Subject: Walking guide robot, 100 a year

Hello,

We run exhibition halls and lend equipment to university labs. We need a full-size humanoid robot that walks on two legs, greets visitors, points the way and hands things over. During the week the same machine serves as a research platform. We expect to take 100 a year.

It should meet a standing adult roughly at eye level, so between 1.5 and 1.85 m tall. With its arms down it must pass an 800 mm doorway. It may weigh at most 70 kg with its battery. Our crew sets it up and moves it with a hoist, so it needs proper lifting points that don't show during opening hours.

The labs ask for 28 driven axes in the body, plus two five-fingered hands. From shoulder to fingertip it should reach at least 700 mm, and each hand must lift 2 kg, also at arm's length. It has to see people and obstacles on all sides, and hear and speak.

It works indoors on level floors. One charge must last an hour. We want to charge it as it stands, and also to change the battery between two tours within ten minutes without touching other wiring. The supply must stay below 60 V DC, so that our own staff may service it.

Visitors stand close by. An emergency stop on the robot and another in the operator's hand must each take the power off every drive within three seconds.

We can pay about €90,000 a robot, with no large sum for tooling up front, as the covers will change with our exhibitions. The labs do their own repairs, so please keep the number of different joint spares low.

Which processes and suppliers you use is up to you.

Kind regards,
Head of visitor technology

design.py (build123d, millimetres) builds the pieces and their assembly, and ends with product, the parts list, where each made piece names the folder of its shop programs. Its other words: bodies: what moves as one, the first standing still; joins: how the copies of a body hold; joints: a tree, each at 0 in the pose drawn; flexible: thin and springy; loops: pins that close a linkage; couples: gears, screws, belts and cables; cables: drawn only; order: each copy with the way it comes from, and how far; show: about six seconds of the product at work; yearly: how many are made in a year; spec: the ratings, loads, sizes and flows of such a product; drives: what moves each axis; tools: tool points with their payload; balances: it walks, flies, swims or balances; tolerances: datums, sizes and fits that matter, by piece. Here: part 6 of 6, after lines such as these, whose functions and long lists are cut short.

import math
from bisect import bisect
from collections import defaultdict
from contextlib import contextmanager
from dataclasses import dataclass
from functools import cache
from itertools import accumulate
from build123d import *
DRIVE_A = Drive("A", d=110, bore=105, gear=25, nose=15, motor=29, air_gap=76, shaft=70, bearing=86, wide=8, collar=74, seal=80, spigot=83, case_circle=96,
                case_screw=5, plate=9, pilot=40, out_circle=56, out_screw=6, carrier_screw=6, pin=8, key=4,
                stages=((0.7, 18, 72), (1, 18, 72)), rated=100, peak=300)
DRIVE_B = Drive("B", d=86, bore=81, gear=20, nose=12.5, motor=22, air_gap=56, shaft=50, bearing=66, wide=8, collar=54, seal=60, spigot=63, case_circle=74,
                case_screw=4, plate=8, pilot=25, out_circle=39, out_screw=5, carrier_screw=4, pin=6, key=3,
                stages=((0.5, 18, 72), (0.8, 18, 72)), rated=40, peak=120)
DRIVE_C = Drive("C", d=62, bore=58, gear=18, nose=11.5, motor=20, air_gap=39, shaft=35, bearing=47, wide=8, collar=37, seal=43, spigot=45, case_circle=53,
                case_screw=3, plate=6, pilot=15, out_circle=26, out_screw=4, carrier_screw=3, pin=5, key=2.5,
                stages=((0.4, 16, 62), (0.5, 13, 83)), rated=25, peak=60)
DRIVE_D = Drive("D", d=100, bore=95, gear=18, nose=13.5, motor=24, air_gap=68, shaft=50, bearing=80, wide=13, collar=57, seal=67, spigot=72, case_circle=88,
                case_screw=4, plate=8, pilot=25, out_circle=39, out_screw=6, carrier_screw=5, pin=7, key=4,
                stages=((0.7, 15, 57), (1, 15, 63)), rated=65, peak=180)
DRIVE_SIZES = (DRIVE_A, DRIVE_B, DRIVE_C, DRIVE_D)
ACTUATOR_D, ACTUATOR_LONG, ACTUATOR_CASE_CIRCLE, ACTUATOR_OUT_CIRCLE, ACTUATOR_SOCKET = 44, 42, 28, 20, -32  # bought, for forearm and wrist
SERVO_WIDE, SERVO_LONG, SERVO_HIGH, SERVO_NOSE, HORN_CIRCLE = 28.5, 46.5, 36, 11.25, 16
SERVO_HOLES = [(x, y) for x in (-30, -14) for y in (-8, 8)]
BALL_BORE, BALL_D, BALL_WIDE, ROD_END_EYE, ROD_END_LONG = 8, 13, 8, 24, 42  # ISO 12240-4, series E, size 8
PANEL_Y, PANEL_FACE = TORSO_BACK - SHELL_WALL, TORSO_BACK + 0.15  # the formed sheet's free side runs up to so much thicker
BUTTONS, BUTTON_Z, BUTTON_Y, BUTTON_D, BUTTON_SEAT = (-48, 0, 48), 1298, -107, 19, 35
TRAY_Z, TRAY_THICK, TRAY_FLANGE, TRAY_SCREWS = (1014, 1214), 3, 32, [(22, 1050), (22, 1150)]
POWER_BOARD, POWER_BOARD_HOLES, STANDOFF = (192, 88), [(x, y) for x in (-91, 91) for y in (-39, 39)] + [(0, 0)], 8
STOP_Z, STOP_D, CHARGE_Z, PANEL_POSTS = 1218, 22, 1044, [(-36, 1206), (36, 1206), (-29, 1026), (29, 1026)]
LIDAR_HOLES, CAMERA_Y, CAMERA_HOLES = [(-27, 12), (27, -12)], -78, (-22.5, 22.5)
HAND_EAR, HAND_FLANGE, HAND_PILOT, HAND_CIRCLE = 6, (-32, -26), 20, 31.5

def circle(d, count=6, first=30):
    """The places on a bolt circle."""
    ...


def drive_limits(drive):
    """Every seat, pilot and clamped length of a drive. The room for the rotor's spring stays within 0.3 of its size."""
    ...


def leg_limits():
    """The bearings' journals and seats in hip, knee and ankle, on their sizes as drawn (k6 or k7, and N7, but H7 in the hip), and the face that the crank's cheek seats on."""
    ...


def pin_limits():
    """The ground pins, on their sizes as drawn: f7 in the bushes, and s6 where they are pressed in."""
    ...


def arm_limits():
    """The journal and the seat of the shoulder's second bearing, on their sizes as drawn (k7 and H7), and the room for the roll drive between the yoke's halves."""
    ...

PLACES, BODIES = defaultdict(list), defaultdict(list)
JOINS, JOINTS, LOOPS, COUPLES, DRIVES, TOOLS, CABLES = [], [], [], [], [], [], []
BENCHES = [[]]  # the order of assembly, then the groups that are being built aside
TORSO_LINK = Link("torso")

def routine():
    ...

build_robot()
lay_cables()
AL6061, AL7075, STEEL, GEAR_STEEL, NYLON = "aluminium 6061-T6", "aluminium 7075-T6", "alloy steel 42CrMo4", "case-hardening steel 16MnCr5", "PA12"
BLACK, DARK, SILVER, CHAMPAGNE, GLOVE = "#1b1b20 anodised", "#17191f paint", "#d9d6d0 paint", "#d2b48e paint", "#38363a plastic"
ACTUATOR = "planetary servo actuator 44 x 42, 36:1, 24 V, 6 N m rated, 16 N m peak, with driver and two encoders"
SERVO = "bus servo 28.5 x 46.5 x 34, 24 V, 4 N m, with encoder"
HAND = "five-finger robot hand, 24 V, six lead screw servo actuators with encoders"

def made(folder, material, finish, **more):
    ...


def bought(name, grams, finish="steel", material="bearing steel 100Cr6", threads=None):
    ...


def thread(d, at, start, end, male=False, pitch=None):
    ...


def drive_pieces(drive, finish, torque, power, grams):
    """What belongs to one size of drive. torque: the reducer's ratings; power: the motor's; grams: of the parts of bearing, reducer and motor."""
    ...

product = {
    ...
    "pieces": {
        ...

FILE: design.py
        "Right upper front shell": made("right_upper_front_shell", NYLON, DARK),
        "Left lower front shell": made("left_lower_front_shell", NYLON, DARK),
        "Right lower front shell": made("right_lower_front_shell", NYLON, DARK),
        "Left upper back shell": made("left_upper_back_shell", NYLON, DARK),
        "Right upper back shell": made("right_upper_back_shell", NYLON, DARK),
        "Left lower back shell": made("left_lower_back_shell", NYLON, DARK),
        "Right lower back shell": made("right_lower_back_shell", NYLON, DARK),
        "Hip cover": made("hip_cover", NYLON, DARK),
        "Left cable grip": made("left_cable_grip", NYLON, DARK),
        "Right cable grip": made("right_cable_grip", NYLON, DARK),
        "Foot shell": made("foot_shell", NYLON, DARK),
        "Elbow cover A": made("elbow_cover_a", NYLON, DARK),
        "Elbow cover B": made("elbow_cover_b", NYLON, DARK),
        "Neck collar": made("neck_collar", NYLON, DARK),
        "Helmet": made("helmet", NYLON, "#3a393e paint"),
        "Crown": made("crown", NYLON, "#3a393e paint"),
        "Visor window": made("visor_window", "resin", "#08080a plastic"),
        "Sole": made("sole", "rubber NR", "black rubber"),
        **drive_pieces(DRIVE_A, "#8a7a68 anodised", "100 N m rated, 300 N m peak", "1000 W, 4.4 N m rated, 13 N m peak", (45, 65, 370, 410, 10, 520, 190)),
        **drive_pieces(DRIVE_B, BLACK, "45 N m rated, 145 N m peak", "420 W, 1.8 N m rated, 5.4 N m peak", (32, 48, 185, 175, 6, 270, 100)),
        **drive_pieces(DRIVE_C, BLACK, "25 N m rated, 60 N m peak", "260 W, 0.78 N m rated, 1.9 N m peak", (20, 24, 105, 82, 5, 135, 55)),
        **drive_pieces(DRIVE_D, BLACK, "65 N m rated, 180 N m peak", "680 W, 2.9 N m rated, 8 N m peak", (110, 160, 230, 220, 7, 360, 135)),
        "Hip trunnion cap": made("hip_trunnion_cap", AL7075, BLACK),
        "Drive socket": bought("keyed socket XT30PW(2+2)-M, power and CAN, 15 A continuous, 30 A for a minute", 2, "yellow plastic", "PA6"),
        "Drive plug": bought("keyed plug XT30(2+2)-F, straight", 2, "black plastic", "PA6"),
        "Angled drive plug": bought("keyed plug XT30(2+2)-F, angled", 2, "black plastic", "PA6"),
        "Angled actuator plug": bought("keyed four-pole plug for the wrist actuator, 24 V and CAN, angled", 0.5, "black plastic", "PA6"),
        "Motor encoder ring": bought("encoder ring magnet 20 x 10 x 2 on a hub, 7 pole pairs", 3, material=None),
        "Output encoder magnet": bought("diametric encoder magnet 4 x 2", 0.2, material=None),
        "Spindle bush": bought("polymer plain bush 2.5 x 6 x 4", 0.1, "white plastic", "acetal (POM)"),
        "Wave spring": {**bought("wave spring for a 19 bearing, 18.8 x 14.8 x 0.25, 3 high when free, 53 N at 1.6", 0.2, material="spring steel"), "flexible": True},
        "Rotor bearing inner ring": {"bought": "BEARING 6800"},
        "Rotor bearing outer ring": {"bought": "BEARING 6800"},
        "Hip bearing inner ring": {"bought": "BEARING 6805"},
        "Hip bearing outer ring": {"bought": "BEARING 6805"},
        "Knee bearing inner ring": bought("sealed needle bearing NA4904-2RS, 20 x 37 x 18", 24),
        "Knee bearing outer ring": bought("sealed needle bearing NA4904-2RS, 20 x 37 x 18", 54),
        "Ankle bearing inner ring": bought("sealed needle bearing NA4901-2RS, 12 x 24 x 14", 9),
        "Ankle bearing outer ring": bought("sealed needle bearing NA4901-2RS, 12 x 24 x 14", 19),
        "Knee bush": bought("PTFE-lined wrapped bronze bush 14 x 16 x 12", 4.2, "brass", "phosphor bronze"),
        "Crank bush": bought("PTFE-lined wrapped bronze bush 20 x 23 x 15", 11, "brass", "phosphor bronze"),
        "Knee thrust washer": bought("PTFE-lined bronze thrust washer 22.2 x 42 x 1", 8, "brass", "phosphor bronze"),
        "Thigh cable clip": bought("nylon cable clip 9 x 3.5, for M3", 0.6, "black plastic", "PA6"),
        "Leg cable clip": bought("nylon cable clip 18 x 5.5, for M3", 0.9, "black plastic", "PA6"),
        "Arm cable clip": bought("nylon cable clip 12 x 6.5, for M3", 0.6, "black plastic", "PA6"),
        "Hip cable clip": bought("nylon cable clip 10.5 x 4.5, for M3", 0.6, "black plastic", "PA6"),
        "Loop cable clip": bought("nylon cable clip 7 x 6.5, for M3", 0.6, "black plastic", "PA6"),
        "Bracket cable clip": bought("nylon cable clip 11.5 x 3.2, for M3", 0.6, "black plastic", "PA6"),
        "Wrist cable clip": bought("nylon cable clip 4 x 3.5, for M3", 0.4, "black plastic", "PA6"),
        "Cable tie": bought("nylon cable tie 3.6 x 290", 1.2, "black plastic", "PA6"),
        "Battery buffer": bought("rubber edge profile for 3 mm sheet, 80 long", 10, "black rubber", "rubber EPDM"),
        "Ankle pitch bush": bought("PTFE-lined wrapped flanged bush 12 x 14 x 9", 4, "brass", "phosphor bronze"),
        "Ankle roll bush": bought("PTFE-lined wrapped flanged bush 8 x 10 x 9.5", 3, "brass", "phosphor bronze"),
        "Wrist bush": bought("PTFE-lined wrapped bronze bush 8 x 10 x 6", 1.3, "brass", "phosphor bronze"),
        "Link bush": bought("PTFE-lined wrapped bronze bush 6 x 8 x 5", 0.8, "brass", "phosphor bronze"),
        "Knee pin": bought("hardened and ground shaft 14 f7 x 50, Ra 0.4", 60),
        "Shoulder key": bought("parallel key DIN 6885 A, 8 x 7 x 22", 10, material="steel C45"),
        "Rod end": bought("rod end SA8, M8", 26, threads=[thread(BALL_BORE, (0, 0), -20, -ROD_END_LONG, True)]),
        "Rod end washer": bought("hardened steel washer 4.3 x 9.6 x 1.5", 0.7),
        "Rod end ball": bought("rod end SA8, M8", 4),
        "Wrist actuator case": bought(ACTUATOR, 200, BLACK, AL6061, [thread(3, at, -ACTUATOR_LONG, 7 - ACTUATOR_LONG) for at in circle(ACTUATOR_CASE_CIRCLE, 4, 45)]),
        "Wrist actuator output": bought(ACTUATOR, 40, threads=[thread(3, at, 0, -8) for at in circle(ACTUATOR_OUT_CIRCLE, 4, 45)]),
        "Neck servo case": bought(SERVO, 76, BLACK, AL6061, [thread(2.5, at, -SERVO_HIGH, 6 - SERVO_HIGH) for at in SERVO_HOLES]),
        "Neck servo output": bought(SERVO, 6, "aluminium", AL6061, [thread(2.5, at, 0, -6) for at in circle(HORN_CIRCLE, 4, 45)]),
        "Left palm": bought(HAND, 390, GLOVE, AL6061, [thread(3, at, HAND_FLANGE[0], HAND_FLANGE[0] - 7) for at in circle(HAND_CIRCLE, 4, 45)]),
        "Right palm": bought(HAND, 390, GLOVE, AL6061, [thread(3, at, HAND_FLANGE[0], HAND_FLANGE[0] - 7) for at in circle(HAND_CIRCLE, 4, 45)]),
        "Finger": bought(HAND, 16, GLOVE, AL6061),
        "Finger tip": bought(HAND, 10, GLOVE, AL6061),
        "Finger link": bought(HAND, 1, GLOVE, AL6061),
        "Thumb base": bought(HAND, 12, GLOVE, AL6061),
        "Thumb": bought(HAND, 30, GLOVE, AL6061),
        "Battery": bought("lithium-ion battery 14S, 52 V (59 V full) 15 Ah, 780 Wh, with protection, fuse, thermistor, on/off input, charging input and a fused auxiliary outlet", 5600, "dark grey plastic", "ABS V0"),
        "Motion computer": bought("x86 motion computer with four CAN ports and its own fan, 12 V 45 W", 750, "aluminium", AL6061),
        "Vision computer": bought("vision and speech computer with its own fan, 12 V 25 W", 550, "aluminium", AL6061),
        "Contactor": bought("two-channel DC contactor 80 V 150 A with precharge, coil 12 V", 330, "black plastic", "PBT-GF30"),
        "Converter 24 V": bought("DC converter 60 V to 24 V 600 W", 340, "aluminium", AL6061),
        "Converter 12 V": bought("DC converter 60 V to 12 V 200 W", 260, "aluminium", AL6061),
        "Safety relay": bought("two-channel safety relay 12 V, with delayed contacts, signal contact and monitored reset", 110, "yellow plastic", "PA6"),
        "Stop receiver": bought("receiver of a wireless emergency stop, 12 V, two channels", 60, "black plastic", "ABS"),
        "Power board": made("power_board", "FR4", "green plastic"),
        "Standoff": bought("hexagon standoff M3 x 8, male and female", 1.5, "brass", "brass C360", [thread(3, (0, 0), 0, -3, True), thread(3, (0, 0), STANDOFF, STANDOFF - 6)]),
        "Long panel standoff": bought("hexagon standoff M4 x 114.5, male and female", 40, "brass", "brass C360", [thread(4, (0, 0), 0, -8, True), thread(4, (0, 0), PANEL_Y - TRAY_THICK, PANEL_Y - TRAY_THICK - 8)]),
        "Short panel standoff": bought("hexagon standoff M4 x 10, male and female", 4, "brass", "brass C360", [thread(4, (0, 0), 0, -8, True), thread(4, (0, 0), 10, 2)]),
        "Inertial unit": bought("inertial measurement unit (IMU), USB 5 V", 35, "orange paint", AL6061),
        "Grommet": bought("rubber grommet 11 x 14 for 3 mm sheet", 1, "black rubber", "rubber EPDM"),
        "Fan": bought("fan 60 x 15, 12 V 2 W", 40, "black plastic", "PBT-GF30"),
        "Emergency stop button": bought("emergency stop button 22 mm, two NC contacts", 45, "red plastic", "PA6", [thread(STOP_D, (0, 0), 0, -14, True, 1)]),
        "Stop button nut": bought("panel nut M22 x 1", 7, material="brass C360", threads=[thread(STOP_D, (0, 0), 0, 4, pitch=1)]),
        "Chest button": bought("push button 19 mm, 12 V", 22, SILVER, "stainless steel 304", [thread(BUTTON_D, (0, 0), 0, -14, True, 1)]),
        "Button nut": bought("panel nut M19 x 1", 3, material="brass C360", threads=[thread(BUTTON_D, (0, 0), 0, 3, pitch=1)]),
        "Charging socket": bought("keyed charging socket 19 mm, 60 V 10 A", 20, "black plastic", "PA6", [thread(BUTTON_D, (0, 0), 0, -14, True, 1)]),
        "Speaker bar": bought("loudspeaker and microphone bar, USB 5 V 3 W", 18, "black plastic", "ABS"),
        "Light bar": bought("LED status light bar, USB 5 V 0.5 W", 8, "white plastic", "PC"),
        "Lidar": bought("360 degree lidar, 12 V 6.5 W, Ethernet", 265, BLACK, AL6061, [thread(3, at, 0, 6) for at in LIDAR_HOLES]),
        "Depth camera": bought("depth camera 90 x 25 x 25, USB 5 V", 75, BLACK, AL6061, [thread(3, (x, 0), 0, 6) for x in CAMERA_HOLES]),
        "Cap screw M2.5x5": {"bought": "ISO4762 M2.5x5"},
        "Cap screw M2.5x8": {"bought": "ISO4762 M2.5x8"},
        "Cap screw M2.5x16": {"bought": "ISO4762 M2.5x16"},
        "Cap screw M3x6": {"bought": "ISO4762 M3x6"},
        "Cap screw M3x8": {"bought": "ISO4762 M3x8"},
        "Cap screw M3x10": {"bought": "ISO4762 M3x10"},
        "Cap screw M3x14": {"bought": "ISO4762 M3x14"},
        "Cap screw M3x16": {"bought": "ISO4762 M3x16"},
        "Cap screw M4x8": {"bought": "ISO4762 M4x8"},
        "Cap screw M4x10": {"bought": "ISO4762 M4x10"},
        "Cap screw M4x12": {"bought": "ISO4762 M4x12"},
        "Cap screw M4x14": {"bought": "ISO4762 M4x14"},
        "Cap screw M4x16": {"bought": "ISO4762 M4x16"},
        "Cap screw M4x20": {"bought": "ISO4762 M4x20"},
        "Cap screw M4x25": {"bought": "ISO4762 M4x25"},
        "Cap screw M5x14": {"bought": "ISO4762 M5x14"},
        "Cap screw M5x16": {"bought": "ISO4762 M5x16"},
        "Cap screw M5x20": {"bought": "ISO4762 M5x20"},
        "Cap screw M5x25": {"bought": "ISO4762 M5x25"},
        "Cap screw M6x16": {"bought": "ISO4762 M6x16"},
        "Cap screw M6x35": {"bought": "ISO4762 M6x35"},
        "Cap screw M6x40": {"bought": "ISO4762 M6x40"},
        "Countersunk screw M2x6": {"bought": "ISO10642 M2x6"},
        "Countersunk screw M3x10": {"bought": "ISO10642 M3x10"},
        "Countersunk screw M3x12": {"bought": "ISO10642 M3x12"},
        "Countersunk screw M3x14": {"bought": "ISO10642 M3x14"},
        "Countersunk screw M5x16": {"bought": "ISO10642 M5x16"},
        "Countersunk screw M6x20": {"bought": "ISO10642 M6x20"},
        "Button screw M3x8": {"bought": "ISO7380 M3x8"},
        "Button screw M4x8": {"bought": "ISO7380 M4x8"},
        "Button screw M4x25": {"bought": "ISO7380 M4x25"},
        "Button screw M5x10": {"bought": "ISO7380 M5x10"},
        "Set screw M3x5": {"bought": "ISO4026 M3x5"},
        "Set screw M4x4": {"bought": "ISO4026 M4x4"},
        "Tapping screw 2.2x9.5": {"bought": "TAPPING 2.2x9.5"},
        "Tapping screw 2.9x9.5": {"bought": "TAPPING 2.9x9.5"},
        "Dowel 2.5x12": {"bought": "ISO2338 2.5x12"},
        "Dowel 3x12": {"bought": "ISO2338 3x12"},
        "Dowel 3x8": {"bought": "ISO2338 3x8"},
        "Dowel 4x12": {"bought": "ISO2338 4x12"},
        "Dowel 6x12": {"bought": "ISO2338 6x12"},
        "Diamond pin 3x8": bought("hardened and ground diamond locating pin 3 m6 x 8", 0.4),
        "Diamond pin 4x10": bought("hardened and ground diamond locating pin 4 m6 x 10", 0.9),
        "Diamond pin 4x12": bought("hardened and ground diamond locating pin 4 m6 x 12", 1),
        "Diamond pin 6x12": bought("hardened and ground diamond locating pin 6 m6 x 12", 2.3),
        "Nut M4": {"bought": "ISO4032 M4"},
        "Lock nut M4": {"bought": "ISO10511 M4"},
        "Washer M3": {"bought": "ISO7089 M3"},
        "Jam nut M8": {"bought": "ISO4035 M8"},
    },
    "bodies": dict(BODIES),
    # Screws in metal are class 12.9 (countersunk and button heads 10.9), and go in with medium thread lock. Dowels are m6 in H7.
    "joins": JOINS,
    # The ranges are the controller's, which also keeps the limbs apart; no hard stops are drawn
    "joints": JOINTS,
    "loops": LOOPS,
    "couples": COUPLES,
    # An ankle drive's torque is that at its crank; the two together give 48 N m in pitch or 38 in roll (114 and 90 at peak)
    "drives": DRIVES,
    "tools": TOOLS,
    "balances": True,
    # Rails. Every lead leaves the power board behind a fuse of its own (POWER_OUTLETS).
    #   52 V (59 V full), 14 A mean, 100 A peak, which the motion computer shares out: battery, 10 mm2 red and black, contactor, power board.
    #   24 V, 25 A: a converter behind the contactor (15 A), for wrists and hands (12 A a side) and the neck (4 A).
    #   12 V, 16 A: a converter on the battery's fused auxiliary outlet, for the computers (7 A, 5 A), stop circuit (2 A) and fans (1 A). It feeds no drive.
    #   5 V, 3 A: the computers' USB ports, for camera, inertial unit, loudspeaker bar and light bar.
    #   Charging, 59 V 10 A: from the socket in the back to the battery's charging input, which is dead until it sees a charger.
    # Cores are FEP-insulated: 2.5 mm2 in a 6 mm lead, 1.5 in 5 mm, 1 in 4 mm, 0.75 in 3.5 mm. The back panel's leads have a bight for opening it.
    # A lead that crosses hip pitch, knee, shoulder, arm twist or elbow is clamped on both sides of that joint.
    # Motors and encoders. No joint has a brake. Each of the 20 drives has its own driver board, which reads its motor and output encoders.
    # Listed: rated and peak r.m.s. current in the phases, the driver's limit on the rail, and the fuse.
    #   Hip pitch, knee (board A, 17 A, 52 A; 27 A; 30 A each): a 6 mm lead each, through the sleeved loop at the hip.
    #   Hip roll, hip yaw (board D, 11 A, 31 A; 18 A; 20 A each): a 5 mm lead each, outside the frame, along the deck's trough and through the pelvis's arch.
    #   Ankle, two a leg (board C, 4.4 A, 11 A; 6.5 A; 15 A a pair): 4 mm leads from the hip's loop, past the knee's axis.
    #   Shoulder pitch (board B, 7 A, 21 A; 13 A; 15 A): a 5 mm lead.
    #   Shoulder roll, arm twist, elbow (board C; 20 A an arm): 3.5 mm leads from the 7 mm loop under the shoulder.
    #   Forearm twist, wrist roll, wrist pitch, hand (drivers and encoders inside): 24 V and the arm's CAN from the power board, by the 4 mm loop, then from plug to plug.
    #   Neck yaw and pitch (drivers and encoders inside): 24 V and RS-485 from the power board.
    # Each limb is one CAN line without stubs. It comes from the motion computer to the power board, runs out and back in each lead in turn,
    # and is terminated in the computer and in the last plug. Only the drives' plugs are drawn
    # Sensors, switches and fans
    #   Lidar (Ethernet, 12 V), depth camera, loudspeaker bar and light bar: vision computer. Inertial unit and left chest button: motion computer.
    #   Middle chest button: the battery's on/off input. Fans: power board; they draw air in under the chest, over the computers and out at the back.
    #   Emergency stop: the button on the back and the wireless receiver, which the operator works from outside the fall zone, lie in both channels of the
    #     safety relay. That signals the motion computer, which crouches the robot, and after 2 s it drops the contactor, which cuts every drive.
    #     The computer can trip it too. Only the right chest button resets it.
    "cables": CABLES,
    "order": BENCHES[0],
    "show": routine(),
    "tolerances": {name: limits for drive in DRIVE_SIZES for name, limits in drive_limits(drive).items()} | leg_limits() | arm_limits() | pin_limits(),
    "spec": {"grams": 55000, "size": [None, None, 1660], "volts": 52, "watts": 700, "run_hours": 1},
}
